Subject: Robot arm for our beam and pipe cells

Hello,

We build cells in which a robot welds and plasma-cuts beams and pipes on tables either side of a track. We need a six-axis arm with its torch mount and a stand for the track carriage, about 800 sets a year. It should be a middle-priced machine.

The arm must reach 1,796 mm from its turning axis to the wrist centre and carry 8 kg, centred up to 80 mm ahead of the tool flange and 80 mm beside its axis. It must swing at least 150° each way. We need 170°/s at the three main joints, 370°/s at the wrist, and repeatability of ±0.2 mm. An overrun at full speed must end safely.

The carriage has four M16 holes on a 170 mm circle. The robot's foot should stand 200 to 230 mm above it. One side of the stand must carry a 300 mm edge of our track cover, its top 154 mm above the carriage, under 300 N. The complete set must stay below 270 kg for our hoist.

The tool face is ISO 9409-1-40-4-M6. Our 130 A machine torch has a straight 44.5 mm barrel and a 46 mm lead. Our cabinet supplies 200 V servo power and 24 V for brakes. Expect metal dust and spatter, knocks of 250 N on the torch's nose, and 200 N when a lead snags.

Your works, a machine builder's with its own foundry, will make it. The mills take pieces up to 550 mm tall when stood upright, and this volume won't repay large pressure-casting dies.

Regards,
Cell engineering

# The design

**What the reach costs at each joint**

I split the reach into a 160 mm offset from the turning axis to the shoulder, a 700 mm upper arm, and a forearm 927 mm long whose axis lies 130 mm off the elbow. Stretched out, that gives 160 + 700 + √(130² + 927²) = 1,796 mm.

For the shoulder I estimate 25 kg of upper arm, 20 kg of elbow, 11 kg of forearm and 2.3 kg of wrist. With their centres about 0.35, 0.7, 1.2 and 1.69 m out, and the payload at 1.86 m, the steady moment is about 54.7 kg·m × 9.81 = 537 Nm. The elbow needs about 170 Nm. At the wrist, the payload's centre can lie 224 mm ahead of the bend axis and 120 mm across, so 254 mm away. That is 20 Nm, or 21 Nm with the wrist's own weight.

**One arm beside the elbow, not a fork round it**

A two-cheeked upper arm would be stiffer in twist. But the elbow with its motor and cover is 229 mm wide, so the fork would have to span that, with two seats bored in line. I put a single hollow arm on the right and let the reducer bearings carry the overhang. The forearm still runs in the plane of the turning axis.

The arm is sand-cast A356 with 12 mm walls. Near mid-length it is about 139 × 69 mm, and the shoulder's 1,900 Nm peak gives only about 15 MPa. Stiffness governs, not strength. Iron with the same walls would weigh more than twice as much, all of it lifted by the shoulder motor. Base and turret don't have to be lifted, so they are grey iron.

**Drives**

Axes 1 to 3 get bought cycloidal reducers with their own main bearings, and axes 4 to 6 get strain-wave units. Plain gear trains would be cheaper, but their backlash would show at the end of a 1.8 m arm.

- *Axis 1.* A motor on the axis would block the cables, so it stands 105 mm to one side and drives a centre gear, 30:110 teeth, round a tube of 48 mm bore. With the 32.54:1 reducer that makes 119:1. The joint has 485 Nm rated and 1,225 Nm peak. Against about 87 kg·m² of links, and some 20 more for the rotor and centre gear, that is 11 rad/s², or 0.26 s to full speed.
- *Axis 2.* 5.1 Nm through 153:1 gives 660 Nm after losses, for 537 needed. The reducer is rated at 784 Nm.
- *Axis 3.* 2.4 Nm through 126:1 gives 255 Nm, for 170.
- *Axis 4.* A belt and a hollow 50:1 unit give 38 Nm, for 21. A second bearing, 90 × 115 mm, sits ahead of the reducer and helps it to carry the forearm.
- *Axis 5.* A belt and an 80:1 unit give 23 Nm, for 21. This is the tightest joint.
- *Axis 6.* A direct 50:1 unit gives 9 Nm. The payload 80 mm off its axis needs 6.3 Nm.

I considered driving the wrist from the elbow through nested shafts and bevel gears. That keeps cables out of the wrist but adds gear play at the tool. Instead motor 5 lies across the forearm, 150 mm behind the bend axis, and motor 6 sits in the wrist body. Every motor has a spring-applied brake.

**A forearm too long for the mill**

From flange to fork tip the forearm is 782 mm, and the mill takes 550 mm upright. I split it into a 465 mm tube and a fork, joined by a 50 mm spigot, a dowel and eight M6 screws. Each end of the tube then gets its face, pilot and holes from one set-up.

The other cast links are also cored sand castings, milled at their seats. The small covers are gravity die cast, because their dies are modest. The wrist nose is milled from a block. Shafts, hub and tubes are turned, and plates are laser cut. The cable trays in the base are moulded acetal, in two heights, since six per arm repay the moulds.

**Stopping an overrun**

At 170°/s the links hold ½ × 87 × 2.97² ≈ 384 J, and I allow 90 J for the rotor and centre gear. A rubber buffer on axis 1 would cost swing on both sides. I use a soft S355 pin that bends over in a slot of the base and is then replaced. The lug meets it at ±171°, just past the ±170° working range. A motor still driving adds 1,225 × 0.028 / 0.17 ≈ 200 J while the pin bends by 28 mm, which makes about 675 J. A 25 mm pin, at about 18 kN, would absorb only some 500 J of it. Mine is 28 mm across and gives 18 × (28/25)³ ≈ 25 kN, or about 700 J. That puts up to 85 MPa on the root of the lug. In its 50 mm socket the pin's foot pries sideways with some 57 kN, or 95 MPa in the 13 mm walls beside it. Grey iron bears about twice that. Shoulder and elbow stop on polyurethane buffers.

**Cables that turn without twisting**

Twisting six cables by 170° inside the short base would ruin them. Each winds instead on a flat spiral of about three turns in its own tray, on and off a drum that turns with axis 1. Through the roll axis run four 6 mm torsion leads, which take 270° over 0.58 m. They are specified for 450° over 0.5 m. Motor 6 is fed by a flat cable wound like a clock spring round the bend axis.

The torch lead stays outside, because 46 mm won't pass through the roll axis, and the cables fill the tube of axis 1. Some 1,420 mm hangs free between its saddle and the torch. A bar on the turret holds the supply lead and the conduit clear of the deck. A 200 N snag puts 129 MPa on its weakest section.

**Torch and stand**

The bracket holds the torch at 45°, which brings its tip within 13 mm of the twist axis, so turning axis 6 moves the cut only round a small circle. A 250 N knock on the nose bends the 42 × 6 mm plate with about 42 Nm, or 170 MPa in S355.

The stand is a welded 250 mm square tube between 15 mm plates. With the arm upright, the shoulder's 1,900 Nm peak and a push of about 1.6 kN at 0.6 m give nearly 3 kNm of tipping, so the most loaded carriage bolt sees about 7 kN. Hand holes in the column reach them. Four 20 mm pads bring the foot to 215 mm. A steel angle carries the track cover, with a post under its middle; the post partly crosses one hand hole.

**Assembly and service**

The turret, with its reducer, and the cable tube go into the base from above. The base is then turned foot up for the drum, the trays and the lid. After it is bolted to the stand come motor 1, the shoulder drive, the upper arm, the elbow with its drives, the roll hub, the forearm with its wrist, and last the torch and the tray for its lead. Four leads unplug under the elbow lid, so the forearm comes off without rewiring. All seven covers sit on foam gaskets.

**Check against the brief**

- Reach: met, 1,796 mm.
- Payload: met at standstill, at rated torque on all six axes; axis 5 holds its 21 Nm with 21 / 96 = 0.22 Nm, before losses, of the motor's 0.32. Axis 5 has only about 2 Nm spare, so its duty in motion, with the weight and drag of the lead, is to be tested; if that exceeds the rating, its motor and reducer must grow.
- Speed: to be tested. Axis 5 needs 375/6 × 96 = 6,000 rpm. I make that a condition of purchase for the motor, and 5,000 rpm at the input for its reducer. Motors 1 to 4 must reach about 3,380, 4,340, 3,570 and 4,930 rpm, which I have still to write into their orders.
- Swing: met, ±170°.
- Repeatability: to be tested.
- Overrun: to be tested on axes 1 to 3, by bending pins and by runs into the buffers; by my sums the pin of axis 1 takes about 700 J, for the 675 J that come with the motor still driving. With so little spare, the pin must grow if the tests fall short. The shoulder's buffer has to take ½ × 63 × 2.97² ≈ 278 J from the links, some 75 J from the rotor, up to 537 × 0.02 / 0.187 ≈ 57 J from the arm's weight and 1,900 × 0.02 / 0.187 ≈ 203 J from the motor within 20 mm; its maker must confirm that, or it must be larger. Missed on axes 4 to 6, which have no hard stops and rely on the controller's limits. All three must get stops that can take full speed, axis 5's short of 94° while the torch is on; that costs some wrist travel. Axes 4 and 6 now turn 540° and 800° in all, and a plain lug and pin would leave each less than one turn, so you must first tell me how much your cuts need. For axis 5 I have to find room between the fork's cheeks for a stop that comes off with the torch.
- Mass: met, about 240 kg estimated.
- Foot height and cover ledge: met, 215 and 154 mm; 300 N along the ledge's outer edge puts 300 × 27 / 450 = 18 MPa on its 3 mm leg.
- Carriage holes, tool face, torch barrel and supply voltages: met, with four 18 mm holes on 170 mm, four M6 on 40 mm, a 44.5 mm clamp, 200 V motors and 24 V brakes.
- Torch knock: missed. A sideways knock, 304 mm ahead of the bend axis, can put 76 Nm on axis 5, whose peak is 51 Nm. The bracket survives, but the reducer's collision rating must be confirmed. A spring-loaded breakaway mount must go between tool flange and bracket and let go before axis 5 reaches 51 Nm; its weight comes out of the 8 kg. That means at most 51 / 0.304 ≈ 168 N at the nose, and less once the mount's own length is added to the lever, yet it must hold the torch and its lead in motion. Its length, its release force and the way for its switch wire have to be worked out.
- Lead snag: the bar holds, at 129 MPa in S235; the bought clips and the lead's saddle are to be tested. Missed at the torch: 200 N across its tail, 226 mm off the twist axis, puts 45 Nm on axis 6, whose peak is 23 Nm, and up to 55 Nm on axis 5. The breakaway mount must let go below both peaks, or an anchor on the forearm must take the pull first.
- Dust and spatter: to be tested.
- Upright milling height: met, 465 mm at most for the forearm pieces.
- Price: not costed.

Some weak spots stay open. Beyond 94° of bend the torch can reach the forearm, so the controller's tool guard stops axis 5 at 94° either way while the torch is on. The torch lead's bend radius at large roll angles needs a trial; if it is too tight, the lead's free length must change. The aluminium links need T6 heat treatment from outside the works.

I haven't yet drawn the wrist's stops or the breakaway mount in the model that follows, and I won't release it for building until both are in.

design.py (build123d, millimetres) builds the pieces and their assembly, and ends with product, the parts list, where each made piece names the folder of its shop programs. Its other words: bodies: what moves as one, the first standing still; joins: how the copies of a body hold; joints: a tree, each at 0 in the pose drawn; couples: gears, screws, belts and cables; cables: drawn only; order: each copy with the way it comes from, and how far; show: about six seconds of the product at work; stands: false if it is held, hung or bolted down; mounted: what a wall, door or bench holds; in_place: wound, tied or threaded where it sits; yearly: how many are made in a year; spec: the ratings, loads, sizes and flows of such a product; drives: what moves each axis; tools: tool points with their payload; unit: two parts of one bought reducer or screw. Part 1 of 5:

FILE: design.py
"""Six-axis welding and cutting arm, 1796 reach and 8 kg payload, with its plasma torch and riser."""

import math
from functools import cache
from typing import NamedTuple

from build123d import *

# In each link x points forward, y to the robot's left and z up.


def top(z, x=0, y=0):
    return Plane((x, y, z), (1, 0, 0), (0, 0, 1))


def under(z, x=0, y=0):
    return Plane((x, y, z), (1, 0, 0), (0, 0, -1))


def left(y, x=0, z=0):
    return Plane((x, y, z), (1, 0, 0), (0, 1, 0))


def right(y, x=0, z=0):
    return Plane((x, y, z), (1, 0, 0), (0, -1, 0))


def front(x, y=0, z=0):
    return Plane((x, y, z), (0, 1, 0), (1, 0, 0))


def rear(x, y=0, z=0):
    return Plane((x, y, z), (0, 1, 0), (-1, 0, 0))


def polar(radius, angle):
    return radius * math.cos(math.radians(angle)), radius * math.sin(math.radians(angle))


def ring(circle, count, start=0):
    return tuple(polar(circle / 2, start + 360 * k / count) for k in range(count))


def grid(us, vs):
    return tuple((u, v) for u in us for v in vs)


def both(size):
    return -size, size


def drafted(face, pull, height):
    """An upright face where it lies on a cast wall, so far along the pull."""
    lean = math.tan(math.radians(DRAFT))
    return Plane(face.origin + (Vector(pull) - face.z_dir * lean) * height, face.x_dir, face.z_dir + Vector(pull) * lean)


def radial(face, radius, angle, height=0):
    """A face on a cylinder round another face's normal."""
    return Plane(face.location * Rot(0, 0, angle) * front(radius, 0, height).location)


class Holes(NamedTuple):
    """Holes into a face. With a thread length they are tapped; seat is a counterbore's diameter and depth; blind ones end in the drill's point."""
    face: Plane
    spots: tuple
    d: float
    depth: float
    thread: float = 0
    seat: tuple = ()
    blind: bool = False


class Bore(NamedTuple):
    """A round, flat-bottomed seat in a face, with a lead-in chamfer."""
    face: Plane
    d: float
    depth: float
    lead: float = 0.5

    @property
    def floor(self):
        return self.face.offset(-self.depth)


class Servo(NamedTuple):
    """A housed servo motor: flange face at z = 0, shaft along +z; stator, brake and encoder lie behind."""
    frame: float
    body: float
    corner: float
    flange: float
    pilot: float
    circle: float
    screw: int
    stator: float
    brake: float
    encoder: float
    cap: float
    shaft: float
    reach: float
    socket: tuple
    key: tuple

    @property
    def spots(self):
        return ring(self.circle, 4, 45)


class Reducer(NamedTuple):
    """A reducer with its own main bearings: output face at z = 0, the rest toward -z."""
    flange: float
    pilot: float
    output: float
    bore: float
    length: float
    case_from: float
    flange_from: float
    flange_to: float
    case_spots: tuple
    case_screw: int
    output_spots: tuple
    output_screw: int
    output_thread: float
    way: float = 0
    input_bearing: tuple = ()

    def dowel_place(self, face, side=1):
        """Between the third and the fourth output screw, with x pointing outward; side is -1 on the link that faces them."""
        return Plane(face.location * Rot(0, 0, side * 2.5 * 360 / len(self.output_spots)) * Pos(math.hypot(*self.output_spots[0]), 0))


PITCH = {3: 0.5, 4: 0.7, 5: 0.8, 6: 1, 8: 1.25, 10: 1.5, 12: 1.75, 16: 2, 20: 2.5}
CLEAR = {3: 3.4, 4: 4.5, 5: 5.5, 6: 6.6, 8: 9, 10: 11, 16: 18}
CAP_HEAD = {3: (5.5, 2.5), 4: (7, 3), 5: (8.5, 4), 6: (10, 5), 8: (13, 6), 10: (16, 8)}
CENTRE = ((0, 0),)
UP, DOWN, AHEAD, LEFT, RIGHT = (0, 0, 1), (0, 0, -1), (1, 0, 0), (0, 1, 0), (0, -1, 0)
DRAFT = 1.2
SLIP = 0.06  # play of a pilot, taken off the shaft
PRESS = 0.06
RING_FIT = 0.02  # a ball bearing's turning ring is this tight, its standing ring this loose
SMALL_RING_FIT = 0.01  # a miniature bearing is this tight in its seat, and this loose on its shaft
CORD, GLAND = 2, 1.5  # O-rings, and the depth in which a face seal lies
GASKET, GASKET_GAP = 1.5, 1
KEYWAY = {2: (1.2, 1), 3: (1.8, 1.4), 4: (2.5, 1.8), 6: (3.5, 2.8)}  # DIN 6885: depth in shaft and hub, by the key's width
LINK_DOWEL, ORIGIN_PIN, GAUGE_PIN = (8, 20), 8, 4  # clock a link on its reducer; set the zero of axes 1 to 3, and of axes 4 to 6
# A carrier's pilot centres its link. The dowel is pressed to the floor of the carrier's hole and stands in a radial slot of the link, where it sets only the angle
DOWEL_GRIP, DOWEL_LEAD, DOWEL_SLOT = 12, 0.5, (LINK_DOWEL[0] + SLIP, 2, 9)  # the slot's width, travel and depth

# Axes
FOOT_Z = 215
SHOULDER_X, SHOULDER_Z = 160, 380
UPPER_ARM = 700
ROLL_Z = 130
FOREARM = 927
TWIST_Z = 40
TURN, LEAN, FOLD, ROLL, BEND, TWIST = -25, -25, 45, 32, 31.5, -47

# Drives
MAIN_SERVO = Servo(120, 110, 162, 12, 110, 145, 8, 107, 40, 35, 72, 22, 45, (30, 28, 22), (6, 25))
ELBOW_SERVO = Servo(80, 80, 104, 8, 70, 90, 5, 88, 36, 25, 60, 19, 35, (16, 18, 10), (6, 25))
ROLL_SERVO = Servo(60, 60, 80, 6, 50, 70, 4, 52, 29, 16, 52, 11, 30, (12, 16, 8), (4, 20))
WRIST_SERVO = Servo(40, 40, 52, 5, 30, 46, 3, 50, 28, 16, 38, 8, 20, (10, 12, 5), (3, 10))
PILOT_HEIGHT = 2.5
TURN_MOTOR_ANGLE = 73
TURN_REDUCER = Reducer(222, 182, 160, 68, 66, 10, 28, 48, ring(208, 8, -TURN_MOTOR_ANGLE - 22.5), 8, ring(130, 9), 10, 20)
SHOULDER_REDUCER = Reducer(189, 160, 134, 38, 74, 22, 32, 50, ring(174, 12, 15), 8, ring(104, 10), 10, 20)
ELBOW_REDUCER = Reducer(159, 136, 112, 34, 66, 18, 30, 44, ring(148, 12, 15), 6, ring(86, 9), 8, 18)
ROLL_REDUCER = Reducer(110, 90, 80, 38, 46, 2, 4, 12, ring(102, 8, 22.5), 4, ring(64, 8, 22.5), 5, 9, 28, (50, 7))
BEND_REDUCER = Reducer(70, 56, 44, 14, 30, 5, 13, 28, ring(64, 12, 15), 3, ring(28, 8), 4, 7, 14)
TWIST_REDUCER = Reducer(62, 48, 38, 16, 30, 2, 8, 25, ring(56, 10), 3, ring(18, 8), 3, 7)

# Riser
RISER_PLATE, RISER_PLATE_T = 325, 15
COLUMN, COLUMN_WALL, COLUMN_R = 250, 10, 25
COLUMN_WINDOW, COLUMN_WINDOW_Z = 100, 75
SOLE, SOLE_T = 275, 15
PACKING, PACKING_T = 105, 20
COLUMN_TOP = FOOT_Z - PACKING_T - RISER_PLATE_T
FOOT_BOLT = 135
FOOT_SPOTS = grid(both(FOOT_BOLT), both(FOOT_BOLT))
SOLE_SPOTS = ring(170, 4)
BEARER, BEARER_WALL, BEARER_LENGTH, BEARER_Z = 30, 3, 300, 154

# Base
FOOT, FOOT_T = 320, 20
DRUM_R, DRUM_TOP = 151, 172
BOX_HALF, BOX_REAR, BOX_TOP = 144, 285, 158
WELL_R, FLOOR_TOP, FLOOR_UNDER = 138, 118, 88
CELLAR_R, BOX_FLOOR, BOX_CEILING = 137, 34, 144
HATCH, HATCH_Z = (200, 90), 89
BASE_SEAT = Bore(top(FLOOR_TOP), TURN_REDUCER.output, 6)
BASE_SEAL_SEAT = Bore(BASE_SEAT.floor, 110, GLAND, 0)
BASE_LIP_SEAT = Bore(BASE_SEAL_SEAT.floor, 72, 8)  # the grease presses the seal onto this seat's floor
CELLAR_RECESS = Bore(under(0), 302, 8, 0)
CELLAR_HOLES = Holes(CELLAR_RECESS.floor, ring(287, 8, 22.5), 4, 12, 9)
BASE_TUBE_BORE = Bore(under(FLOOR_UNDER), 60, BASE_LIP_SEAT.floor.origin.Z - FLOOR_UNDER, 0)
BASE_FOOT_HOLES = Holes(top(FOOT_T), FOOT_SPOTS, CLEAR[16], FOOT_T, seat=(34, 2))
BASE_TOOLING_HOLES = Holes(top(FLOOR_TOP - 3), ring(226, 4, 45), 10, *[FLOOR_TOP - FLOOR_UNDER - 6] * 2)  # plugged
BASE_DATUM = right(-FOOT / 2 - 1, 0, FOOT_T / 2)
BASE_REDUCER_HOLES = Holes(under(FLOOR_UNDER), TURN_REDUCER.output_spots, CLEAR[10], 24)
BASE_DOWEL_PLACE = TURN_REDUCER.dowel_place(BASE_SEAT.floor, -1)
DRAIN_X, DRAIN_Z = -45, 103  # old grease leaves under reducer 1, through the floor and a rib on the right
BASE_SUMP_HOLE = Holes(BASE_SEAL_SEAT.floor, ((DRAIN_X, 0),), 8, 10, blind=True)
BASE_DRAIN_HOLE = Holes(rear(1 - FOOT / 2, 0, DRAIN_Z), CENTRE, 12, FOOT / 2 + DRAIN_X, 16)
BASE_ORIGIN_HOLE = Holes(top(DRUM_TOP), ((-147, 0),), ORIGIN_PIN, 14, blind=True)  # under the turret's hole when axis 1 is at zero
BASE_HATCH_HOLES = Holes(left(BOX_REAR, 0, HATCH_Z), grid((-115, -20, 115), both(56)), 5, 15, 11)
TURN_STOP_R, TURN_STOP_ANGLE, TURN_LUG = 170, 7, (40, 25, 14)
STOP_PIN, STOP_SLOT = (28, 123), (31, 56, 58)  # the slot's width, travel and depth
STOP_FACE = Plane(Rot(0, 0, TURN_STOP_ANGLE) * Pos(0, TURN_STOP_R, BOX_TOP))
STOP_SOCKET = Bore(STOP_FACE.offset(-STOP_SLOT[2]), STOP_PIN[0] + 0.5, 50, 0)
BASE_STOP_HOLE = Holes(under(FOOT_T, STOP_FACE.origin.X, STOP_FACE.origin.Y), CENTRE, CLEAR[8], STOP_SOCKET.floor.origin.Z - FOOT_T)
STOP_COLLAR = (38, GASKET)  # the turret's lug passes over it
BASE_CLIP_HOLE = Holes(drafted(rear(-BOX_HALF, 235, FOOT_T), UP, 60), CENTRE, 8, 17, 15)
# Each cable of axis 1 winds in a flat room of its own, between a drum on the cable tube and a snail-shaped tray
COIL_TOP, COIL_WALL, COIL_ROOMS = 77.5, 2, {"High": 11, "Low": 7}
SNAIL_R, SNAIL_MOUTH, SNAIL_EAR, SNAIL_SCREW_SEAT = 124, 22, 11, (7.6, 7)
SNAIL_SPOTS = (*[polar(SNAIL_R + 4, a) for a in (60, 160)], (SNAIL_MOUTH / 2 + polar(SNAIL_R - SNAIL_MOUTH / 2 + 4, -65)[0], polar(SNAIL_R - SNAIL_MOUTH / 2 + 4, -65)[1]))
CELLAR_BOSS_FACE, CELLAR_SPOT_FACE = under(COIL_TOP - 1.5), 1.5
COIL_TRAY_HOLES = Holes(CELLAR_BOSS_FACE, SNAIL_SPOTS, 4, 14, 11, (13, CELLAR_SPOT_FACE))
CELLAR_CLAMP_R, CELLAR_CLAMP = 116, (26, 16, 70)
CELLAR_CLAMP_SEAT = Bore(CELLAR_BOSS_FACE.shift_origin((-CELLAR_CLAMP_R, CELLAR_CLAMP[1] / 2 + 1, CELLAR_BOSS_FACE.origin.Z)), 34, CELLAR_SPOT_FACE, 0)
CELLAR_CLAMP_HOLES = Holes(CELLAR_CLAMP_SEAT.floor, grid(both(9), (0,)), 4, 12, 9.5)
CABLE_DRUM, CABLE_DRUM_BORE, CABLE_DRUM_SEAT = 98, 90, (52.5, 13)
DRUM_WINDOW, DRUM_WINDOW_ANGLE, DRUM_TIE_ANGLE = 56, 148, 104  # clockwise from a cable's place in the tube
BASE_EARTH_HOLE = Holes(top(BOX_TOP), ((122, 259),), 8, 22, 17, (22, 2))
BASE_BOND_HOLE = Holes(under(FLOOR_UNDER), (polar(66, -100),), 5, 15, 11)
PANEL, PANEL_T = (260, 128), 3
TUBE_D, TUBE_BORE, TUBE_FLANGE, TUBE_FLANGE_T, TUBE_END = 55, 48, 79, 4, 82  # it turns with the turret

# Turret
DECK_R, DECK_UNDER, DECK_TOP, PAD_TOP, PAD_SIDE = 148, 175, 200, 235, 163
SPIGOT_R, SPIGOT_UNDER = 134, 160
HOUSING_R, HOUSING_RIGHT, HOUSING_LEFT = 105, -40, 26
SHOULDER_MOTOR_Y = 32
MODULE, WHEEL_TEETH, PINION_TEETH, BACKLASH = 1.5, 110, 30, 0.08
TURN_MOTOR_AT = polar(MODULE * (WHEEL_TEETH + PINION_TEETH) / 2, TURN_MOTOR_ANGLE)
CENTRE_BEARING = (80, 100, 10)  # 6816
WHEEL_Z, WHEEL_LENGTH, WHEEL_BORE, WHEEL_FACE = 168, 48.5, 66, (22, 35)
SUN_GRIP = (16, 35)  # the sun gear is tight under the toothed web only, so the journals keep their size
SHAFT_SHOULDER, KEY_Z, PINION_FACE, PINION_HUB = 6, 8, (31, 45.5), 36
TURRET_PILOT = Bore(under(SPIGOT_UNDER), TURN_REDUCER.pilot, 20)
TURRET_GEAR_ROOM = Bore(TURRET_PILOT.floor, 174, 26, 0)
TURRET_BEARING_SEAT = Bore(TURRET_GEAR_ROOM.floor, CENTRE_BEARING[1] + RING_FIT, 12)
TURRET_TUBE_BORE = Bore(top(PAD_TOP), 60, PAD_TOP - TURRET_BEARING_SEAT.floor.origin.Z, 1)
TURRET_TUBE_HOLES = Holes(top(PAD_TOP), ring(70, 4, 45), 4, 12, 10)
TURN_MOTOR_SEAT = Bore(top(PAD_TOP, *TURN_MOTOR_AT), MAIN_SERVO.pilot, 4)
PINION_ROOM = Bore(TURN_MOTOR_SEAT.floor, 54, 55, 0)
SHOULDER_RECESS = Bore(right(HOUSING_RIGHT, SHOULDER_X, SHOULDER_Z), 191, 28)
SHOULDER_PILOT = Bore(SHOULDER_RECESS.floor, SHOULDER_REDUCER.pilot, 25)
SHOULDER_MOTOR_SEAT = Bore(left(SHOULDER_MOTOR_Y, SHOULDER_X, SHOULDER_Z), MAIN_SERVO.pilot, 4)
SHOULDER_SHAFT_BORE = Bore(SHOULDER_MOTOR_SEAT.floor, 56, 15, 0)
TURRET_REDUCER_HOLES = Holes(TURRET_PILOT.face, TURN_REDUCER.case_spots, 8, 24, 18)
TURN_MOTOR_HOLES = Holes(TURN_MOTOR_SEAT.face, MAIN_SERVO.spots, 8, 16, 14)
SHOULDER_REDUCER_HOLES = Holes(SHOULDER_RECESS.floor, SHOULDER_REDUCER.case_spots, 8, 25, 20)
SHOULDER_MOTOR_HOLES = Holes(SHOULDER_MOTOR_SEAT.face, MAIN_SERVO.spots, 8, 15, 12.5)
# The arm is lifted with the shoulder at -65 and the elbow at 85, on a three-leg sling: from the hoist ring, and from swivel rings in TURRET_SLING_HOLE and ARM_SLING_HOLE.
TURRET_LIFT_HOLES = Holes(left(PAD_SIDE, -8, 212), grid(both(22), (0,)), 10, 27, 23)
TURRET_SLING_HOLE = Holes(top(SHOULDER_Z + HOUSING_R + 28, SHOULDER_X + 3, -22), CENTRE, 12, 27, 22)
TURRET_BRACKET_HOLES = Holes(top(DECK_TOP + 4, -121, 0), grid((0,), both(26)), 6, 17, 13)
SHOULDER_GREASE_HOLES = Holes(left(HOUSING_LEFT, SHOULDER_X, SHOULDER_Z), (polar(75, -103),), 6, 13, 13, (13, 2))
DRUM_HOLE = Holes(left(HOUSING_LEFT, SHOULDER_X, SHOULDER_Z), (polar(94, -88),), 8, 8, blind=True)
TURN_GREASE_HOLE = Holes(top(DECK_TOP + 20), (polar(74, 165),), 6, 14, 14, (13, 2))
DECK_HOLES = Holes(top(DECK_TOP), (polar(124, 145), polar(124, -90)), 10, *[DECK_TOP - SPIGOT_UNDER] * 2)  # plugged tooling holes
TURRET_BOND_HOLE = Holes(top(DECK_TOP), (polar(124, -76),), 5, 15, 11, (13, 1))
TURRET_BOND_CLIP_HOLE = Holes(Plane(Rot(0, 0, -62) * Pos(134, 0, DECK_TOP)), CENTRE, 3, 8, 6.5)
SHOULDER_BUFFER = (50, 40)  # the arm presses each buffer squarely onto its seat
DECK_BUFFER_HOLE = Holes(top(DECK_TOP + 20, *polar(124, -132)), CENTRE, 10, *[DECK_TOP + 20 - SPIGOT_UNDER] * 2)
FRONT_BUFFER_HOLE = Holes(front(170, -26, 203), CENTRE, 10, 28, 23)
OUTRIGGER, OUTRIGGER_ANGLE = (156, 30, 8), -107  # carries the conduit and the torch's feed lead clear of the deck
OUTRIGGER_HOLES = Holes(Plane(Rot(0, 0, OUTRIGGER_ANGLE) * Pos(107, 0, DECK_TOP + 4)), ((9, 0), (29, 0)), 8, 19, 16.5)
TURRET_ORIGIN_HOLE = Holes(top(DECK_TOP + 1), ((0, BASE_ORIGIN_HOLE.spots[0][0]),), ORIGIN_PIN, DECK_TOP + 1 - DECK_UNDER)
SHOULDER_ORIGIN_R, SHOULDER_ORIGIN_ANGLE = 118, 120  # a lug on the housing and a boss on the arm line up here when the arm is upright
SHOULDER_ORIGIN = polar(SHOULDER_ORIGIN_R, SHOULDER_ORIGIN_ANGLE)
SHOULDER_ORIGIN_HOLE = Holes(right(HOUSING_RIGHT + 2, SHOULDER_X, SHOULDER_Z), (SHOULDER_ORIGIN,), ORIGIN_PIN, 14)
TURRET_DATUM = rear(-DECK_R - 1, 0, DECK_UNDER + 10)
LIFT_PLATE_T = 10

# Upper arm: each level is y at the shoulder, y at the elbow, and how far the outline is drawn in
ARM_PARTING = -95
ARM_LEVELS = ((-48, -80, 14), (-58, -89, 1), (ARM_PARTING, ARM_PARTING, 0), (-104, -143, 1.3), (-114, -153, 13))
SHOULDER_HUB_R, ELBOW_HUB_R = 92, 84
ARM_FRONT = ((80, 90), (52, 220), (35, 330), (32, 430), (42, 520), (62, 605))
ARM_REAR = ((-90, 620), (-96, 540), (-103, 440), (-104, 330), (-102, 220), (-99, 100))
ARM_WALL = 12
CORE_HOLES, CORE_HOLE_D = ((-32, 312), (-37, 446), (-29, 567)), 50
STUDS, STUD_D, STUD_Y = ((11, 565), (-80, 590)), 29, -64
EDGE_BOSSES = ((32, 530, -74), (32, 530, -145), (-85, 555, -74), (57, 175, -125), (-89, 148, -53))  # x, z and the y of their ends
ARM_SHOULDER_SEAT = Bore(left(-42), SHOULDER_REDUCER.output, 20)
ARM_ELBOW_SEAT = Bore(left(-73, 0, UPPER_ARM), ELBOW_REDUCER.output, 17)
ARM_SEAL_SEATS = [Bore(seat.floor, 54, GLAND, 0) for seat in (ARM_SHOULDER_SEAT, ARM_ELBOW_SEAT)]
ARM_SHOULDER_DISH = Bore(right(-124), 130, 34, 0)
ARM_ELBOW_DISH = Bore(right(-158, 0, UPPER_ARM), 110, 43, 0)
ARM_SHOULDER_HOLES = Holes(ARM_SHOULDER_DISH.floor, SHOULDER_REDUCER.output_spots, CLEAR[10], 28)
ARM_ELBOW_HOLES = Holes(ARM_ELBOW_DISH.floor, ELBOW_REDUCER.output_spots, CLEAR[8], 25)
ARM_DOWEL_PLACES = SHOULDER_REDUCER.dowel_place(ARM_SHOULDER_SEAT.floor, -1), ELBOW_REDUCER.dowel_place(ARM_ELBOW_SEAT.floor, -1)
SHOULDER_STOP = (45, 30)
ARM_STOP_SEAT = Bore(left(-52, 2, 187), 30, 8)
ARM_STOP_HOLE = Holes(ARM_STOP_SEAT.floor, CENTRE, 10, 27, 22)
ARM_SLING_HOLE = Holes(left(-56, -80, 230), CENTRE, 16, 33, 28)
ARM_BOSS_HOLE = Holes(left(-54, 50, 171), CENTRE, 8, 12, blind=True)
ELBOW_ORIGIN_R = 100  # the pin goes through the arm into the elbow housing when the forearm is in line with the arm
ARM_ORIGIN_HOLES = (Holes(left(-43, *SHOULDER_ORIGIN), CENTRE, ORIGIN_PIN, 14, blind=True), Holes(left(-74, 0, UPPER_ARM - ELBOW_ORIGIN_R), CENTRE, ORIGIN_PIN, 75))
ARM_BOND_HOLE = Holes(right(-128, -25, 175), CENTRE, 5, 13, 11, (13, 1))
ARM_BOND_CLIP_HOLE = Holes(ARM_BOND_HOLE.face.shift_origin(ARM_BOND_HOLE.face.origin + Vector(10, 0, -26)), CENTRE, 3, 8, 6.5)
CLIP_SPOTS = ((-25, 240), (-28, 500))
GREASE_CUP = (30, 6)  # cast into both sides of each hub
ARM_GREASE_HOLES = [Holes(h.face.offset(-GREASE_CUP[1]), CENTRE, 10, *[h.depth - 2 * GREASE_CUP[1]] * 2) for h in (ARM_SHOULDER_HOLES, ARM_ELBOW_HOLES)]  # plugged outlets
ARM_TOOLING_HOLES = Holes(left(-48, 0, 82), grid(both(58), (0,)), 8, 76)
ARM_CLIP_HOLES = Holes(right(ARM_ELBOW_DISH.face.origin.Y), CLIP_SPOTS, 8, 20, 15)

# Elbow housing
ELBOW_FRONT, ELBOW_REAR, ELBOW_HALF = 183, -146, 60
CASE_RIGHT, CASE_LEFT = -62, 74
ELBOW_DRUM_R, ELBOW_DRUM_RIGHT, ELBOW_DRUM_LEFT = 88, -70, 96
ELBOW_WALL = 8
ELBOW_WEB_Y, ELBOW_MOTOR_Y = -14, -7
ROOF_SLOPE, ROOF_Z = 20, 161
ROOF = Plane(Pos(0, 0, ROOF_Z) * Rot(0, -ROOF_SLOPE, 0))
LID_SEAT = ROOF.offset(-8)
LID_OPENING, LID, LID_T, LID_AT = (206, 91), (238, 102), 2, (14, 3.75)
LID_OPENING_AT = (9, LID_AT[1])
LID_WINGS, LID_SIDE_SPOTS = (122, 112), grid((-42, 7, 56), [LID_AT[1] + y for y in both(50.75)])  # between the lugs
LUG, LUG_GAP = (52, 13), 105.5
LUG_SPOTS = grid((-84, 98), [LID_AT[1] + y for y in both((LUG_GAP + LUG[1]) / 2)])
ELBOW_RECESS = Bore(right(ELBOW_DRUM_RIGHT), 161, 24)
ELBOW_PILOT = Bore(ELBOW_RECESS.floor, ELBOW_REDUCER.pilot, 23)
ELBOW_MOTOR_SEAT = Bore(left(ELBOW_MOTOR_Y), ELBOW_SERVO.pilot, 4)
ELBOW_SHAFT_BORE = Bore(ELBOW_MOTOR_SEAT.floor, 46, 12, 0)
ELBOW_MOUTH = 140
ROLL_BEARING = (90, 115, 13)  # 6818; with the reducer's own bearing behind it, it carries the forearm
ROLL_BEARING_SEAT = Bore(front(ELBOW_FRONT, 0, ROLL_Z), ROLL_BEARING[1] + RING_FIT, ROLL_BEARING[2] + 0.3)
ROLL_RECESS = Bore(ROLL_BEARING_SEAT.face, 111, 55, 0)
ROLL_PILOT = Bore(ROLL_RECESS.floor, ROLL_REDUCER.pilot, 16)
ROLL_WALL_X = 144
ELBOW_REDUCER_HOLES = Holes(ELBOW_RECESS.floor, ELBOW_REDUCER.case_spots, 6, 22, 18)
ELBOW_MOTOR_HOLES = Holes(ELBOW_MOTOR_SEAT.face, ELBOW_SERVO.spots, 5, 12, 10)
ELBOW_GREASE_HOLE = Holes(radial(right(ELBOW_PILOT.floor.origin.Y), ELBOW_DRUM_R - 0.4, -110), CENTRE, 6, 25, 9)
ELBOW_COVER_HOLES = Holes(left(ELBOW_DRUM_LEFT), ring(156, 4), 4, 12, 9)
ROLL_REDUCER_HOLES = Holes(ROLL_RECESS.floor, ROLL_REDUCER.case_spots, 4, 13, 10)
LID_HOLES = Holes(LID_SEAT, (*grid((LID_AT[0] - 113.5,), (-30, 0, 30)), *grid((LID_AT[0] + 113.5,), both(30)), *LID_SIDE_SPOTS), 4, 11, 8.5)
LUG_HOLES = Holes(ROOF, LUG_SPOTS, 6, 17, 13)
ELBOW_GLAND_HOLE = Holes(right(-80, 126, 80), CENTRE, 25, 28, 28)  # M25 x 1.5
ELBOW_ORIGIN_HOLE = Holes(right(-69, -ELBOW_ORIGIN_R), CENTRE, ORIGIN_PIN, 9, blind=True)
ELBOW_REAR_HOLE = Holes(rear(ELBOW_REAR + 0.5, 46, 60), CENTRE, 5, 15, 15)
# A horn on the right carries the two buffers that the edges of the upper arm meet
HORN_FOOT, HORN_HEIGHT, ELBOW_BUFFER = -50, 75, (40, 30)
HORN_REAR, HORN_UNDER = ((131, 152), (126, 110)), ((152, 71), (179, 64))
HORN_HOLES = [Holes(drafted(Plane(((a[0] + b[0]) / 2, HORN_FOOT, (a[1] + b[1]) / 2), (b[0] - a[0], 0, b[1] - a[1]), (b[1] - a[1], 0, a[0] - b[0])), RIGHT, 53), CENTRE, 8, 22, 18) for a, b in (HORN_REAR, HORN_UNDER)]
SOCKET_BLOCK, SOCKET_BLOCK_AT = (52, 32, 18), (-26, 97)  # under the lid, on the right wall
SOCKET_BLOCK_HOLES = Holes(right(-ELBOW_HALF, *SOCKET_BLOCK_AT), grid(both(16), (0,)), CLEAR[4], ELBOW_WALL)
ROLL_CLAMP, ROLL_CLAMP_X, CLAMP_BRACKET = (14, 36, 26), 40, (16, 28, 3)  # grips the wrist leads on the roll axis, behind the guard tube
ELBOW_BRACKET_HOLES = Holes(right(-ELBOW_HALF, ROLL_CLAMP_X, ROLL_Z + 1), grid((0,), both(5.5)), CLEAR[4], ELBOW_WALL)
ROLL_MOTOR_X, ROLL_PLATE_T = 56, 5
ROLL_PLATE_SPOTS = ((-30, 18), (28, 26), (38, 4))  # bosses on two ribs, which a driver reaches through the roof
ROLL_RIB_HOLES = Holes(front(ROLL_MOTOR_X + ROLL_PLATE_T + 20, 0, ROLL_Z), ROLL_PLATE_SPOTS, 5, 20, 20)
ROLL_GAUGE_ANGLE = -15  # these two holes are in line when axis 4 is at zero
ELBOW_GAUGE_HOLE = Holes(radial(ROLL_RECESS.face, 65, ROLL_GAUGE_ANGLE, -6), CENTRE, GAUGE_PIN, 4, blind=True)
MOTOR_COVER_R, MOTOR_COVER_FLANGE, MOTOR_COVER_HEIGHT, HOOD_R, HOOD_TAPER = 85, 5, 62, 65, 8
ROLL_OUTPUT_X = ELBOW_FRONT - ROLL_RECESS.depth + ROLL_REDUCER.flange_to

# Forearm: rows are x, right side, left side, half height and fullness
FLANGE_X, FLANGE_T, FLANGE_R = 195, 20, 65
FOREARM_ROWS = ((212, -62, 62, 62, 2), (280, -54.5, 54.5, 54.5, 2), (350, -48.5, 48.5, 48.5, 2), (420, -47.5, 47.5, 47.5, 2), (500, -47, 47, 47, 2),
                (580, -46, 46, 46, 2), (650, -47, 47, 45.5, 2.3), (720, -49.5, 49.5, 46, 3.2), (800, -50, 50, 46.5, 4))
JOINT_X, JOINT_WALL = 660, 15  # tube and fork are two castings, so that each stands upright in the mill for its flange
FOREARM_ROOM = ((190, -40, 40, 40, 2), (300, -41, 41, 41, 2), (410, -41, 41, 41, 2), (520, -40, 40, 40, 2), (JOINT_X - JOINT_WALL - 2, -39.5, 39.5, 39.5, 2))
FORK_ROOM = ((JOINT_X + 20, -34, 38, 38, 2.5), (710, -33, 38, 38, 2.8), (798, -32, 34, 38, 3.4))
BOLT_POCKET, BOLT_POCKET_FLOOR = 42, 49
FOREARM_SPOTS = tuple(polar(56, a + b) for a in (45, 135, 225, 315) for b in both(11))
FORK_HALF, FORK_R, FORK_GAP, FORK_DEPTH, FORK_RIM, FORK_FLOOR = 52, 50, 31, 115, 11, 41
FORK_REAR, FORK_REAR_HALF, FORK_KNEE, FORK_WAIST, FORK_WAIST_HALF = 692, 27, 778, 868, 42
BELT_FLOOR = 47  # the right well is the shallower one
FORK_WINDOW, FORK_WINDOW_X = (84, 62), 762
BEND_MOTOR_X = FOREARM - 150  # belt 399-3M
MOTOR_WINDOW, MOTOR_WINDOW_X = (49, 46), BEND_MOTOR_X - 2.5
FOREARM_FLANGE_HOLES = Holes(rear(FLANGE_X), FOREARM_SPOTS, CLEAR[6], FLANGE_T)
FOREARM_PILOT = Bore(rear(FLANGE_X), 86, 4)
FOREARM_DOWEL_HOLE = Holes(rear(FLANGE_X), ((56, 0),), 6, 11, blind=True)
JOINT_PILOT, JOINT_SPIGOT = Bore(front(JOINT_X), 50, JOINT_WALL), 5
JOINT_BACK_FACE = Bore(rear(FOREARM_ROOM[-1][0]), 76, 2, 0)
JOINT_HOLES = Holes(JOINT_PILOT.face, ring(63, 8, 22.5), CLEAR[6], JOINT_WALL)
FORK_JOINT_HOLES = Holes(rear(JOINT_X), JOINT_HOLES.spots, 6, 17.5, 15)
JOINT_DOWEL_HOLE, FORK_DOWEL_HOLE = (Holes(holes.face, ((36, 0),), 6, 9, blind=True) for holes in (JOINT_HOLES, FORK_JOINT_HOLES))
FORK_GLAND_HOLE = Holes(rear(JOINT_X - JOINT_SPIGOT), CENTRE, 32, *[FORK_ROOM[0][0] - JOINT_X + JOINT_SPIGOT] * 2)  # M32 x 1.5
FOREARM_GAUGE_HOLE = Holes(radial(front(FLANGE_X), FLANGE_R, ROLL_GAUGE_ANGLE, 8), CENTRE, GAUGE_PIN, 4, blind=True)
BEND_ORIGIN_HOLE = Holes(left(FORK_HALF, FOREARM), (polar(44.5, -20),), GAUGE_PIN, FORK_HALF - FORK_GAP)  # in line with the wrist's hole when axis 5 is at zero
WRIST_BEARING, INPUT_BEARING = (40, 52, 7), (8, 16, 5)  # 6808 and 688
BEND_RECESS = Bore(right(-BELT_FLOOR, FOREARM), BEND_REDUCER.flange + 1, 10, 0)
BEND_PILOT = Bore(BEND_RECESS.floor, BEND_REDUCER.pilot, BELT_FLOOR - BEND_RECESS.depth - FORK_GAP)
FORK_BEARING_SEAT = Bore(left(FORK_FLOOR, FOREARM), WRIST_BEARING[1] + RING_FIT, FORK_FLOOR - FORK_GAP)  # bored in line with the pilot
BEND_REDUCER_HOLES = Holes(BEND_PILOT.face, BEND_REDUCER.case_spots, 3, *[BEND_PILOT.depth] * 2)
FORK_CASE_HOLES = Holes(FORK_BEARING_SEAT.face, ring(60, 3, 90), 3, *[FORK_BEARING_SEAT.depth] * 2)
FORK_BLOCK_HOLES = Holes(left(FORK_FLOOR, FOREARM - 75), grid((0,), both(18)), 3, 8, 6.5)
BEND_PLATE_HOLES = Holes(right(-BELT_FLOOR, BEND_MOTOR_X), ((-32, -14), (-32, 14), (31, 0)), 5, 12, 9)
SIDE_COVER_SPOTS = ((FORK_REAR + 6, 0), *grid((FORK_KNEE + 4,), both(FORK_R - 6.5)), *grid((FORK_WAIST,), both(FORK_WAIST_HALF - 5)), *((FOREARM + u, v) for u, v in (polar(FORK_R - 5.5, a) for a in both(45))))
FORK_COVER_HOLES = [Holes(face, SIDE_COVER_SPOTS, 4, 11, 8.5) for face in (left(FORK_HALF), right(-FORK_HALF))]
SIDE_COVER_RIM, SIDE_COVER_HEIGHT, COVER_WALL = 6, 22, 4

# Wrist
WRIST_HALF, WRIST_HUB_R, WRIST_REAR, WRIST_FRONT = 30, 36, -31, 72
WRIST_ROOM = 44
WRIST_RELIEF = Bore(right(-WRIST_HALF), BEND_REDUCER.pilot + 2, 1.5, 0)
WRIST_OUTPUT_SEAT = Bore(WRIST_RELIEF.floor, BEND_REDUCER.output, 4.5)
WRIST_INPUT_SEAT = Bore(WRIST_OUTPUT_SEAT.floor, INPUT_BEARING[1] - SMALL_RING_FIT, INPUT_BEARING[2], 0.3)
TRUNNION_SEAT = Bore(left(WRIST_HALF), WRIST_BEARING[0] - 0.04, 12)
WRIST_CABLE_ROOM = Bore(TRUNNION_SEAT.floor, 38, 35, 0)
WRIST_OUTPUT_HOLES = Holes(WRIST_OUTPUT_SEAT.floor, BEND_REDUCER.output_spots, CLEAR[4], 7)
WRIST_DATUM_HOLE = Holes(WRIST_CABLE_ROOM.floor, CENTRE, 13, WRIST_OUTPUT_HOLES.depth)  # carries the trunnion seat's axis through to the reducer's side
WRIST_ORIGIN_HOLE = Holes(left(WRIST_HALF - 1), BEND_ORIGIN_HOLE.spots, GAUGE_PIN, 6, blind=True)
PLUG_ROOM, PLUG_ROOM_AT = 57, (-3, -1)
WRIST_HATCH, WRIST_LID, WRIST_HATCH_FACE = (30, 40), (48, 56), rear(-41, 0, 4)  # fingers reach the plugs of motor 6 here
WRIST_LID_HOLES = Holes(WRIST_HATCH_FACE, grid(both(19.5), both(23)), 3, 9, 7.5)
WRIST_NOSE_SEAT = Bore(front(WRIST_FRONT, 0, TWIST_Z), 52, 2)
WRIST_NOSE_HOLES = Holes(front(WRIST_FRONT, 0, TWIST_Z), grid(both(24.5), both(25)), 4, 13, 10)
NOSE_D, NOSE_LENGTH, NOSE_FLANGE, NOSE_FLANGE_T = TWIST_REDUCER.flange, 30, (60, 62), 4
NOSE_FLATS = 7  # so far the nose is no wider than its flange, and passes between the fork's cheeks
TWIST_OUTPUT_X = WRIST_FRONT + NOSE_LENGTH + TWIST_REDUCER.flange_to
TOOL_FLANGE_D, TOOL_FLANGE_T = 50, 17
TOOL_X = TWIST_OUTPUT_X + TOOL_FLANGE_T
NOSE_MOTOR_SEAT = Bore(under(-WRIST_NOSE_SEAT.depth + 0.2), WRIST_SERVO.pilot, 3)
NOSE_REDUCER_SEAT = Bore(top(NOSE_LENGTH), TWIST_REDUCER.pilot, 6)
NOSE_HUB_BORE = Holes(NOSE_REDUCER_SEAT.floor, CENTRE, 22, NOSE_LENGTH - 6)
NOSE_KEY_HOLE = Holes(front(NOSE_D / 2, 0, NOSE_MOTOR_SEAT.face.origin.Z + 13), CENTRE, 6, 22, 22)  # plugged; reaches the set screw of the wave generator
NOSE_HOLES = Holes(top(NOSE_FLANGE_T), WRIST_NOSE_HOLES.spots, CLEAR[4], NOSE_FLANGE_T)
NOSE_MOTOR_HOLES = Holes(NOSE_MOTOR_SEAT.face, WRIST_SERVO.spots, 3, 10, 8)
NOSE_REDUCER_HOLES = Holes(NOSE_REDUCER_SEAT.face, TWIST_REDUCER.case_spots, 3, 12, 10)
NOSE_GAUGE_HOLE = Holes(radial(top(NOSE_LENGTH), NOSE_D / 2, 180, -17), CENTRE, GAUGE_PIN, 4, blind=True)  # this and the next are in line when axis 6 is at zero
TOOL_GAUGE_HOLE = Holes(radial(top(TOOL_FLANGE_T), TOOL_FLANGE_D / 2, 180, -8), CENTRE, GAUGE_PIN, 4, blind=True)
TOOL_RECESS = (25, 9)  # ISO 9409-1-40-4-M6, as the next two
TOOL_HOLES = Holes(top(TOOL_FLANGE_T), ring(40, 4, 45), 6, 12, 9)
TOOL_DOWEL_HOLE = Holes(top(TOOL_FLANGE_T), ((0, 20),), 6, TOOL_FLANGE_T + 1.5)
TOOL_FLANGE_HOLES = Holes(top(TOOL_FLANGE_T - TOOL_RECESS[1]), TWIST_REDUCER.output_spots, CLEAR[3], TOOL_FLANGE_T - TOOL_RECESS[1])

# Motor 6's flat cable is a clock spring under the left cover, between the trunnion's drum and a case on the fork
RIBBON_T, RIBBON_WIDTH, RIBBON_Y, RIBBON_TURNS = 2, 19, 56.5, 3
RIBBON_OFFSET, RIBBON_BEND, RIBBON_EXIT = -4, 7, 130  # its place in the trunnion, its bend onto the drum, and the angle at which it leaves the case
TRUNNION_WAY, TRUNNION_DRUM, TRUNNION_END, TRUNNION_SLOT, TRUNNION_GROMMET, TRUNNION_BEARING_Z = 30, 36, 39, 12, 10, 2
CASE_D, CASE_BORE, CASE_FLOOR, CASE_HEIGHT, CASE_SLOT = 70, 67, 5.5, 27, 20
WRIST_BLOCK, WRIST_BLOCK_GRIP, WRIST_BLOCK_PLUGS = (32, 26, 27), 10, both(6.5)

# Belt stages and the roll hub
# Each belt lies between the flanges of its motor's pulley and slides sideways onto the other, which has none.
BELT_PITCH, BELT_BACK, ROLL_BELT, BEND_BELT = 3, 1.3, 15, 6
SMALL_TEETH, ROLL_TEETH, BEND_TEETH = 30, 48, 36
PULLEY_HUB, PULLEY_RIM = 6, 2  # the hub's length, and what a motor pulley is wider than its belt on each side
ROLL_BELT_CENTRES, ROLL_BELT_ANGLE = 58, -72  # belt 234-3M
ROLL_MOTOR_AT = polar(ROLL_BELT_CENTRES, ROLL_BELT_ANGLE)
ROLL_INPUT_END, ROLL_PULLEY_WEB = -55, 16
ROLL_INPUT_HOLES = Holes(under(ROLL_INPUT_END), ring(33, 6), 3, 7)
# The bend shaft carries, from its collar: wave generator, spacer, bearing, spacer and pulley; an end screw draws them tight.
BEND_SHAFT, BEND_COLLAR, BEND_SHAFT_END, BEND_SPACER = INPUT_BEARING[0], 10.5, -42.5, (8, 10, 1.5)
CAP_BEARING_Z, CAP_FLANGE_T = -BEND_REDUCER.length - INPUT_BEARING[2], 4
BEND_KEY, BEND_KEY_LEVELS = (2, 6), (-24, BEND_SHAFT_END)
BEND_SHAFT_HOLE = Holes(under(BEND_SHAFT_END), CENTRE, 3, 10, 8)
BEND_PLATE_T = 3
HUB_D, HUB_WEB, HUB_FLANGE_T = 126, 8, 11
HUB_FACE = FLANGE_X - ROLL_OUTPUT_X
GUARD_D, GUARD_BORE, GUARD_LENGTH = 26, 22, 96

# Torch, its holder and its lead; x runs level from the flange to the torch
TORCH_ANGLE, TORCH_X, TORCH_D = 45, 114, 44.5
TORCH_TIP, TORCH_CAP, TORCH_SLEEVE, TORCH_TOP = -132, -59, 172, 205
HOLDER_T, HOLDER_R, HOLDER_RISE, HOLDER_LEG, HOLDER_DISC, HOLDER_ARM = 6, 8, 68, 52, 64, 42
CLAMP_X = round(polar(HOLDER_RISE, TORCH_ANGLE)[0] + HOLDER_T, 3)
CLAMP_Z, CLAMP_HEIGHT, CLAMP_LENGTH, CLAMP_HALF, CLAMP_FLANGE, CLAMP_FLANGE_T, CLAMP_GAP = 56, 44, 70, 30, 86, 10, 1
CLAMP_FLANGE_HOLES = Holes(rear(CLAMP_X - TORCH_X, 0, CLAMP_HEIGHT / 2), grid(both(37), both(11)), CLEAR[5], CLAMP_FLANGE_T)
CLAMP_HOLES = Holes(right(-CLAMP_HALF, 0, CLAMP_HEIGHT / 2), grid(both(28.5), both(11)), 5, CLAMP_HALF - CLAMP_GAP, CLAMP_HALF - CLAMP_GAP, (6, 12))
CLAMP_RING = 24
CLAMP_CAP_HOLES = Holes(left(CLAMP_HALF, 0, CLAMP_HEIGHT / 2), CLAMP_HOLES.spots, CLEAR[5], CLAMP_HALF - CLAMP_GAP, seat=(10, 14))
SPIGOT_SHANK, SPIGOT_HEAD = 20, 4  # centres the bracket in the tool flange
COLLAR_D, COLLAR_HEIGHT = 56, 28
TRAY_REAR, TRAY_FRONT, TRAY_HALF, TRAY_HEIGHT, TRAY_T, TRAY_Y = -112, 172, 71, 50, 3, LID_AT[1]
SADDLE_X, SADDLE, LEAD_Z, LEAD_D = 152, (40, 25), 98, 46
COUPLING_X = -82

# Harness
CONDUIT_D, CLIP_REACH = 32, 36
POST_X, POST_Z, POST_T, POST_WIDTH = -142, 280, 3, 72
TUBE_LEADS, TUBE_LEAD_R = {-20: (6, 84), 25: (6, 77.5), 70: (9, 69.5), 115: (9, 60), 160: (8, 51), 205: (10, 41.5)}, 15  # place in the cable tube: diameter, and level on the way to the box
GROMMET_LENGTH, GROMMET_Z, PASSAGE_X = 18, 98, -62
FITTING_WAYS = {10: -4.5, 8: 5.5}  # the two cables of axes 3 to 6 in a conduit fitting: diameter and place
WRIST_LEAD_D, BUNDLE_SPOTS, SLEEVE_D, BUNDLE_SAG = 6, ring(9.5, 4, 45), 17, 22
GLAND_REACH, GLAND_LENGTH = 10, 26
SIGNAL_THREAD, POWER_THREAD, FITTING_THREAD, FITTING_REACH = 25, 40, 25, 12
POWER_SPOT, SIGNAL_SPOT, PANEL_EARTH_SPOT = (22, 0), (80, 0), (56, 35)
PLUG_Y = BOX_REAR + GASKET_GAP - 19  # where the leads meet the plugs inside the panel
BOARD, BOARD_T, BOARD_U, STANDOFF = (76, 70), 1.6, -54, 10
BOARD_SPOTS = grid(both(BOARD[0] / 2 - 5), both(BOARD[1] / 2 - 5))
CELL_AT, CELL_PEGS = (0, 10), ((-23.24, 6), (23.24, -6))
BOARD_PLUGS = {"J1": (0, 27), "J2": (-14, -27), "J3": (14, -27), "J4": (0, -17)}

# ---------------------------------------------------------------- features

def outline(*corners):
    """A sketch through corners (u, v) or (u, v, radius)."""
    with BuildSketch() as sketch:
        points = [c[:2] for c in corners]
        turning = sum(a[0] * b[1] - b[0] * a[1] for a, b in zip(points, points[1:] + points[:1]))
        Polygon(*(points if turning > 0 else points[::-1]), align=None)
        for u, v, radius in (c for c in corners if len(c) == 3):
            fillet(sketch.vertices().sort_by_distance((u, v, 0))[0], radius)
    return sketch.sketch


def disc(d, spots=CENTRE):
    with BuildSketch() as sketch:
        with Locations(*spots):
            Circle(d / 2)
    return sketch.sketch


def tile(width, height, radius=0, at=(0, 0)):
    with BuildSketch() as sketch:
        with Locations(at):
            RectangleRounded(width, height, radius) if radius else Rectangle(width, height)
    return sketch.sketch


def block(face, sketch, height, edge=0, draft=DRAFT):
    """A cast block that rises from a face with draft, its far edges rounded."""
    with BuildPart() as part:
        extrude(face * sketch, height, taper=draft)
        if edge:
            fillet(part.faces().sort_by(Axis(face.origin, face.z_dir * height))[-1].edges(), edge)
    return part.part


def blend(body, radius):
    """Fillets the seam that the last feature has made."""
    fillet(body.edges(Select.NEW), radius)


def turned(*profile, face=Plane.XY, mode=Mode.ADD):
    """Revolves (diameter, height) corners about a face's normal."""
    section = face.location * (Plane.XZ * outline(*[(d / 2, z) for d, z in profile]))
    revolve(section, Axis(face.origin, face.z_dir), mode=mode)


def pocket(face, sketch, depth):
    extrude(face * sketch, -depth, mode=Mode.SUBTRACT)


def bore(*seats):
    for s in seats:
        mouth = [(s.d, -s.lead), (s.d + 2 * s.lead, 0)] if s.lead else [(s.d, 0)]
        turned((0, 0), (0, -s.depth), (s.d, -s.depth), *mouth, face=s.face, mode=Mode.SUBTRACT)


def dowel_slots(*places):
    width, travel, depth = DOWEL_SLOT
    for place in places:
        extrude(place * slots(width + 2 * DOWEL_LEAD, travel, CENTRE), -2 * DOWEL_LEAD, taper=45, mode=Mode.SUBTRACT)
        pocket(place, slots(width, travel, CENTRE), depth)


def hole_shape(h):
    """One hole: counterbore, thread at its major diameter, and the drill's point if it is blind."""
    start = h.seat[1] if h.seat else 0
    profile = [(0, 0), *([(h.seat[0], 0), (h.seat[0], -start)] if h.seat else []), (h.d, -start)]
    if 0 < h.thread < h.depth:
        core = round(h.d - PITCH[h.d] + 0.01, 1)
        profile += [(h.d, -h.thread), (core, -h.thread), (core, -h.depth), (0, -h.depth - 0.3 * core)]
    else:
        profile += [(h.d, -h.depth), (0, -h.depth - 0.3 * h.d * h.blind)]
    with BuildPart() as shape:
        turned(*profile)
    return shape.part


def drill(*patterns):
    for h in patterns:
        shape = hole_shape(h)
        with Locations(*[h.face.location * Pos(u, v) for u, v in h.spots]):
            add(shape, mode=Mode.SUBTRACT)


def section(x, y0, y1, half, n):
    """A smooth outline across x; n = 2 is an ellipse and 4 is nearly square. It leans in from z = 0 for draft."""
    y, wide, lean, edges = (y0 + y1) / 2, (y1 - y0) / 2, math.tan(math.radians(DRAFT)), []
    for side in (1, -1):
        rays = [polar(1, 15 * k) for k in range(13)]
        spots = [(c / (size := (abs(c) ** n + abs(s) ** n) ** (1 / n)), s / size) for c, s in rays]
        points = [Vector(x, y + (wide - lean * half * s) * c, side * half * s) for c, s in spots]
        ways = [Vector(0, -lean, way * side) * half * math.radians(15) for way in (1, -1)]
        edges.append(Edge.make_spline(points, ways, parameters=list(range(13)), scale=False))
    return Face(Wire(edges))


# ---------------------------------------------------------------- castings

@cache
def base_body():
    with BuildSketch() as plan:
        add(outline((-BOX_HALF, 0), (BOX_HALF, 0), (BOX_HALF, BOX_REAR - 2, 12), (-BOX_HALF, BOX_REAR - 2, 12)))
        with Locations(*grid(both(FOOT_BOLT + 3), (FOOT_BOLT,))):
            Circle(32, mode=Mode.SUBTRACT)  # room for the socket on the rear foot bolts
        fillet(plan.vertices().filter_by_position(Axis.Y, 90, 180), 6)
    with BuildPart() as body:
        add(block(top(FOOT_T), disc(2 * DRUM_R), DRUM_TOP - FOOT_T, 3))
        add(block(top(FOOT_T), plan.sketch, BOX_TOP - FOOT_T, 4))
        blend(body, 3)
        add(block(top(FOOT_T), tile(2 * DRUM_R + 10, 16, 6, (0, 14)), BOX_TOP - FOOT_T + 4, 2))
        add(block(top(FOOT_T), tile(30, 48, 6, (15.5 - FOOT / 2, 2)), DRUM_TOP - FOOT_T, 2))  # rib for the drain and the origin pin
        add(block(top(FOOT_T), tile(FOOT, FOOT, 24), -FOOT_T))
        fillet(body.edges().filter_by(GeomType.CIRCLE).filter_by(lambda e: abs(e.radius - DRUM_R) < 0.01), 5)
        extrude(left(BOX_REAR, 0, HATCH_Z) * tile(*PANEL, 8), -10)
        extrude(BASE_DATUM * outline((-36, FOOT_T / 2), (-35, -FOOT_T / 2), (35, -FOOT_T / 2), (36, FOOT_T / 2)), -4)  # locating face
    return body.part


@cache
def base_room():
    """Cellar under the reducer and the connector box behind it"""
    with BuildPart() as room:
        add(block(top(0), disc(2 * CELLAR_R), FLOOR_UNDER + 3, 8))
        add(block(top(FLOOR_UNDER + 3), disc(160), -3, 0, 10), mode=Mode.SUBTRACT)
        add(block(top(BOX_FLOOR), outline((-122, 188, 12), (122, 188, 12), (122, 246, 6), (104, 246, 6), (104, 268), (-104, 268), (-104, 246, 6), (-122, 246, 6)), BOX_CEILING - BOX_FLOOR))
        extrude(left(80, 0, (BOX_FLOOR + FLOOR_UNDER) / 2 + 1) * tile(170, FLOOR_UNDER - BOX_FLOOR - 2, 10), 120)
        extrude(left(BOX_REAR, 0, HATCH_Z) * tile(*HATCH, 10), -30)
        add(block(STOP_FACE, slots(STOP_SLOT[0] + 18, STOP_SLOT[1], CENTRE), -STOP_SLOT[2] - 10, 4), mode=Mode.SUBTRACT)
        extrude(STOP_FACE * disc(55), FOOT_T - BOX_TOP, mode=Mode.SUBTRACT)  # pillar of the stop pin
        for pads, rise in ((tile(50, 26, 6, (-6, 0)), 4), (tile(28, 18, 4), 0)):
            extrude(CELLAR_CLAMP_SEAT.face.offset(-rise) * pads, -20, mode=Mode.SUBTRACT)
        for d, rise in ((24, 4), (12, 0)):
            extrude(CELLAR_BOSS_FACE.offset(-rise) * disc(d, SNAIL_SPOTS), -20, mode=Mode.SUBTRACT)
    return room.part


@cache
def base_well():
    return block(top(DRUM_TOP), disc(2 * WELL_R), FLOOR_TOP - 3 - DRUM_TOP, 6, 2) - block(top(FLOOR_TOP - 3), disc(184), 3, 0, 10)


def make_base():
    with BuildPart() as base:
        add(base_body())
        add([base_room(), base_well()], mode=Mode.SUBTRACT)
        pocket(STOP_FACE, slots(*STOP_SLOT[:2], CENTRE), STOP_SLOT[2])
        bore(BASE_SEAT, BASE_SEAL_SEAT, BASE_LIP_SEAT, BASE_TUBE_BORE, CELLAR_RECESS, CELLAR_CLAMP_SEAT, STOP_SOCKET)
        drill(BASE_FOOT_HOLES, CELLAR_HOLES, BASE_TOOLING_HOLES, BASE_REDUCER_HOLES, BASE_HATCH_HOLES, BASE_STOP_HOLE, BASE_EARTH_HOLE, BASE_BOND_HOLE)
        drill(BASE_SUMP_HOLE, BASE_DRAIN_HOLE, BASE_ORIGIN_HOLE, BASE_CLIP_HOLE, CELLAR_CLAMP_HOLES, COIL_TRAY_HOLES)
        dowel_slots(BASE_DOWEL_PLACE)
    return base.part


RIB_FROM, RIB_TO, RIB_T = Vector(226, HOUSING_LEFT - 6, 0), Vector(98, PAD_SIDE - 5, 0), 12
RIB_FACE = Plane(RIB_FROM, RIB_TO - RIB_FROM, (RIB_TO - RIB_FROM).cross(Vector(UP)))
HOUSING_MIDDLE = right((HOUSING_RIGHT + HOUSING_LEFT) / 2, SHOULDER_X, SHOULDER_Z)


@cache
def turret_body():
    rib_length, (seat_x, seat_y, seat_z), pad = (RIB_TO - RIB_FROM).length, FRONT_BUFFER_HOLE.face.origin, SHOULDER_BUFFER[0] + 4
    with BuildPart() as body:
        add(block(top(DECK_UNDER), disc(2 * DECK_R), DECK_TOP - DECK_UNDER, 5))
        add(block(top(DECK_UNDER), outline((100, -44), (226, -44), (234, 20, 10), (100, PAD_SIDE, 10), (0, PAD_SIDE - 4), (0, 0)), DECK_TOP - DECK_UNDER - 1, 3))
        add(block(top(DECK_UNDER), disc(2 * SPIGOT_R), SPIGOT_UNDER - DECK_UNDER, 0, 2))
        add(block(Plane(Rot(0, 0, TURN_STOP_ANGLE) * Pos(TURN_STOP_R + 11, 0, DECK_UNDER + 1)), tile(*TURN_LUG[:2], 4), -TURN_LUG[2] - 1, 2, 2))  # stop lug
        blend(body, 3)
        add(block(top(DECK_TOP - 2), disc(208), 22, 8, 10))  # dome over the centre gear
        blend(body, 3)
        add(block(top(DECK_TOP), disc(116), PAD_TOP - DECK_TOP - 3, 5, 3))
        blend(body, 4)
        add(block(top(DECK_TOP), disc(86), PAD_TOP - DECK_TOP, 0, 3))
        add(block(top(DECK_UNDER), tile(126, 123, 10, (TURN_MOTOR_AT[0], TURN_MOTOR_AT[1] - 0.5)), PAD_TOP - DECK_UNDER))
        add(block(top(DECK_UNDER), tile(96, 70, 8, (-14, PAD_SIDE - 37)), 58, 3))
        extrude(TURRET_DATUM * outline((-25, -10), (25, -10), (24, 10), (-24, 10)), -8)
        extrude(TURRET_LIFT_HOLES.face * tile(76, 34, 5, (0, -2)), -12)
        add(block(TURRET_BRACKET_HOLES.face.offset(-6), tile(28, 76, 6), 6, 0, 5))
        add(block(OUTRIGGER_HOLES.face.offset(-8), tile(40, OUTRIGGER[1] + 2, 4, (18, 0)), 8, 0, 5))
        add(block(top(DECK_UNDER), disc(pad, [tuple(DECK_BUFFER_HOLE.face.origin)[:2]]), DECK_BUFFER_HOLE.face.origin.Z - DECK_UNDER, 1))
        add(block(top(DECK_UNDER), tile(24, 26, 10, TURRET_ORIGIN_HOLE.spots[0]), TURRET_ORIGIN_HOLE.depth, 2))
        with BuildSketch(right(HOUSING_LEFT - 2)):  # neck
            add(outline((35, 190), (188, 190), (218, 282, 40), (245, 335), (72, 345), (66, 270, 60)))
        extrude(amount=HOUSING_LEFT - HOUSING_RIGHT - 5)
        add(block(right(seat_y + pad / 2), tile(40, pad + 2, 3, (seat_x - 15, seat_z)), pad - 2, 2, 0))  # seat of the front buffer
        extrude(FRONT_BUFFER_HOLE.face * tile(pad + 40, pad + 24, 6, (-20, -10)), 80, mode=Mode.SUBTRACT)
        for side, edge in ((HOUSING_RIGHT, 0), (HOUSING_LEFT, 6)):
            add(block(HOUSING_MIDDLE, disc(2 * HOUSING_R), HOUSING_MIDDLE.origin.Y - side, edge))
        extrude(SHOULDER_MOTOR_SEAT.face * tile(MAIN_SERVO.frame, MAIN_SERVO.frame, 12), -8)
        add(block(TURRET_SLING_HOLE.face.offset(-38), tile(30, 28, 4), 38, 2))
        blend(body, 3)
        add(block(front(SHOULDER_X + HOUSING_R - 10, HOUSING_MIDDLE.origin.Y - 2, SHOULDER_Z), tile(56, 50, 3), 12, 1.5, 3))  # pad on the housing's front
        extrude(SHOULDER_ORIGIN_HOLE.face * slots(22, 20, [polar(SHOULDER_ORIGIN_R - 10, SHOULDER_ORIGIN_ANGLE)], SHOULDER_ORIGIN_ANGLE), -SHOULDER_ORIGIN_HOLE.depth)
        with BuildSketch(RIB_FACE):  # sloping rib with its window
            add(outline((0, 190), (rib_length, 190), (rib_length, 218), (0, 322)))
            add(outline((35, 208, 6), (118, 208, 5), (35, 266, 6)), mode=Mode.SUBTRACT)
        extrude(amount=-RIB_T)
        add(block(RIB_FACE.offset(-2), outline((130, 195, 3), (rib_length - 2, 195, 3), (rib_length - 2, 216, 3), (130, 220, 3)), 6, 1.5, 5))  # pad at its foot
    return body.part


TURRET_SEATS = (TURRET_PILOT, TURRET_GEAR_ROOM, TURRET_BEARING_SEAT, TURRET_TUBE_BORE, TURN_MOTOR_SEAT, PINION_ROOM,
                SHOULDER_RECESS, SHOULDER_PILOT, SHOULDER_MOTOR_SEAT, SHOULDER_SHAFT_BORE)


def make_turret():
    with BuildPart() as turret:
        add(turret_body())
        bore(*TURRET_SEATS)
        drill(TURRET_REDUCER_HOLES, TURN_MOTOR_HOLES, SHOULDER_REDUCER_HOLES, SHOULDER_MOTOR_HOLES, TURRET_TUBE_HOLES, TURRET_BRACKET_HOLES, OUTRIGGER_HOLES, TURRET_BOND_HOLE, TURRET_BOND_CLIP_HOLE, DRUM_HOLE)
        drill(TURRET_LIFT_HOLES, TURRET_SLING_HOLE, SHOULDER_GREASE_HOLES, TURN_GREASE_HOLE, DECK_HOLES, DECK_BUFFER_HOLE, FRONT_BUFFER_HOLE, TURRET_ORIGIN_HOLE, SHOULDER_ORIGIN_HOLE)
    return turret.part
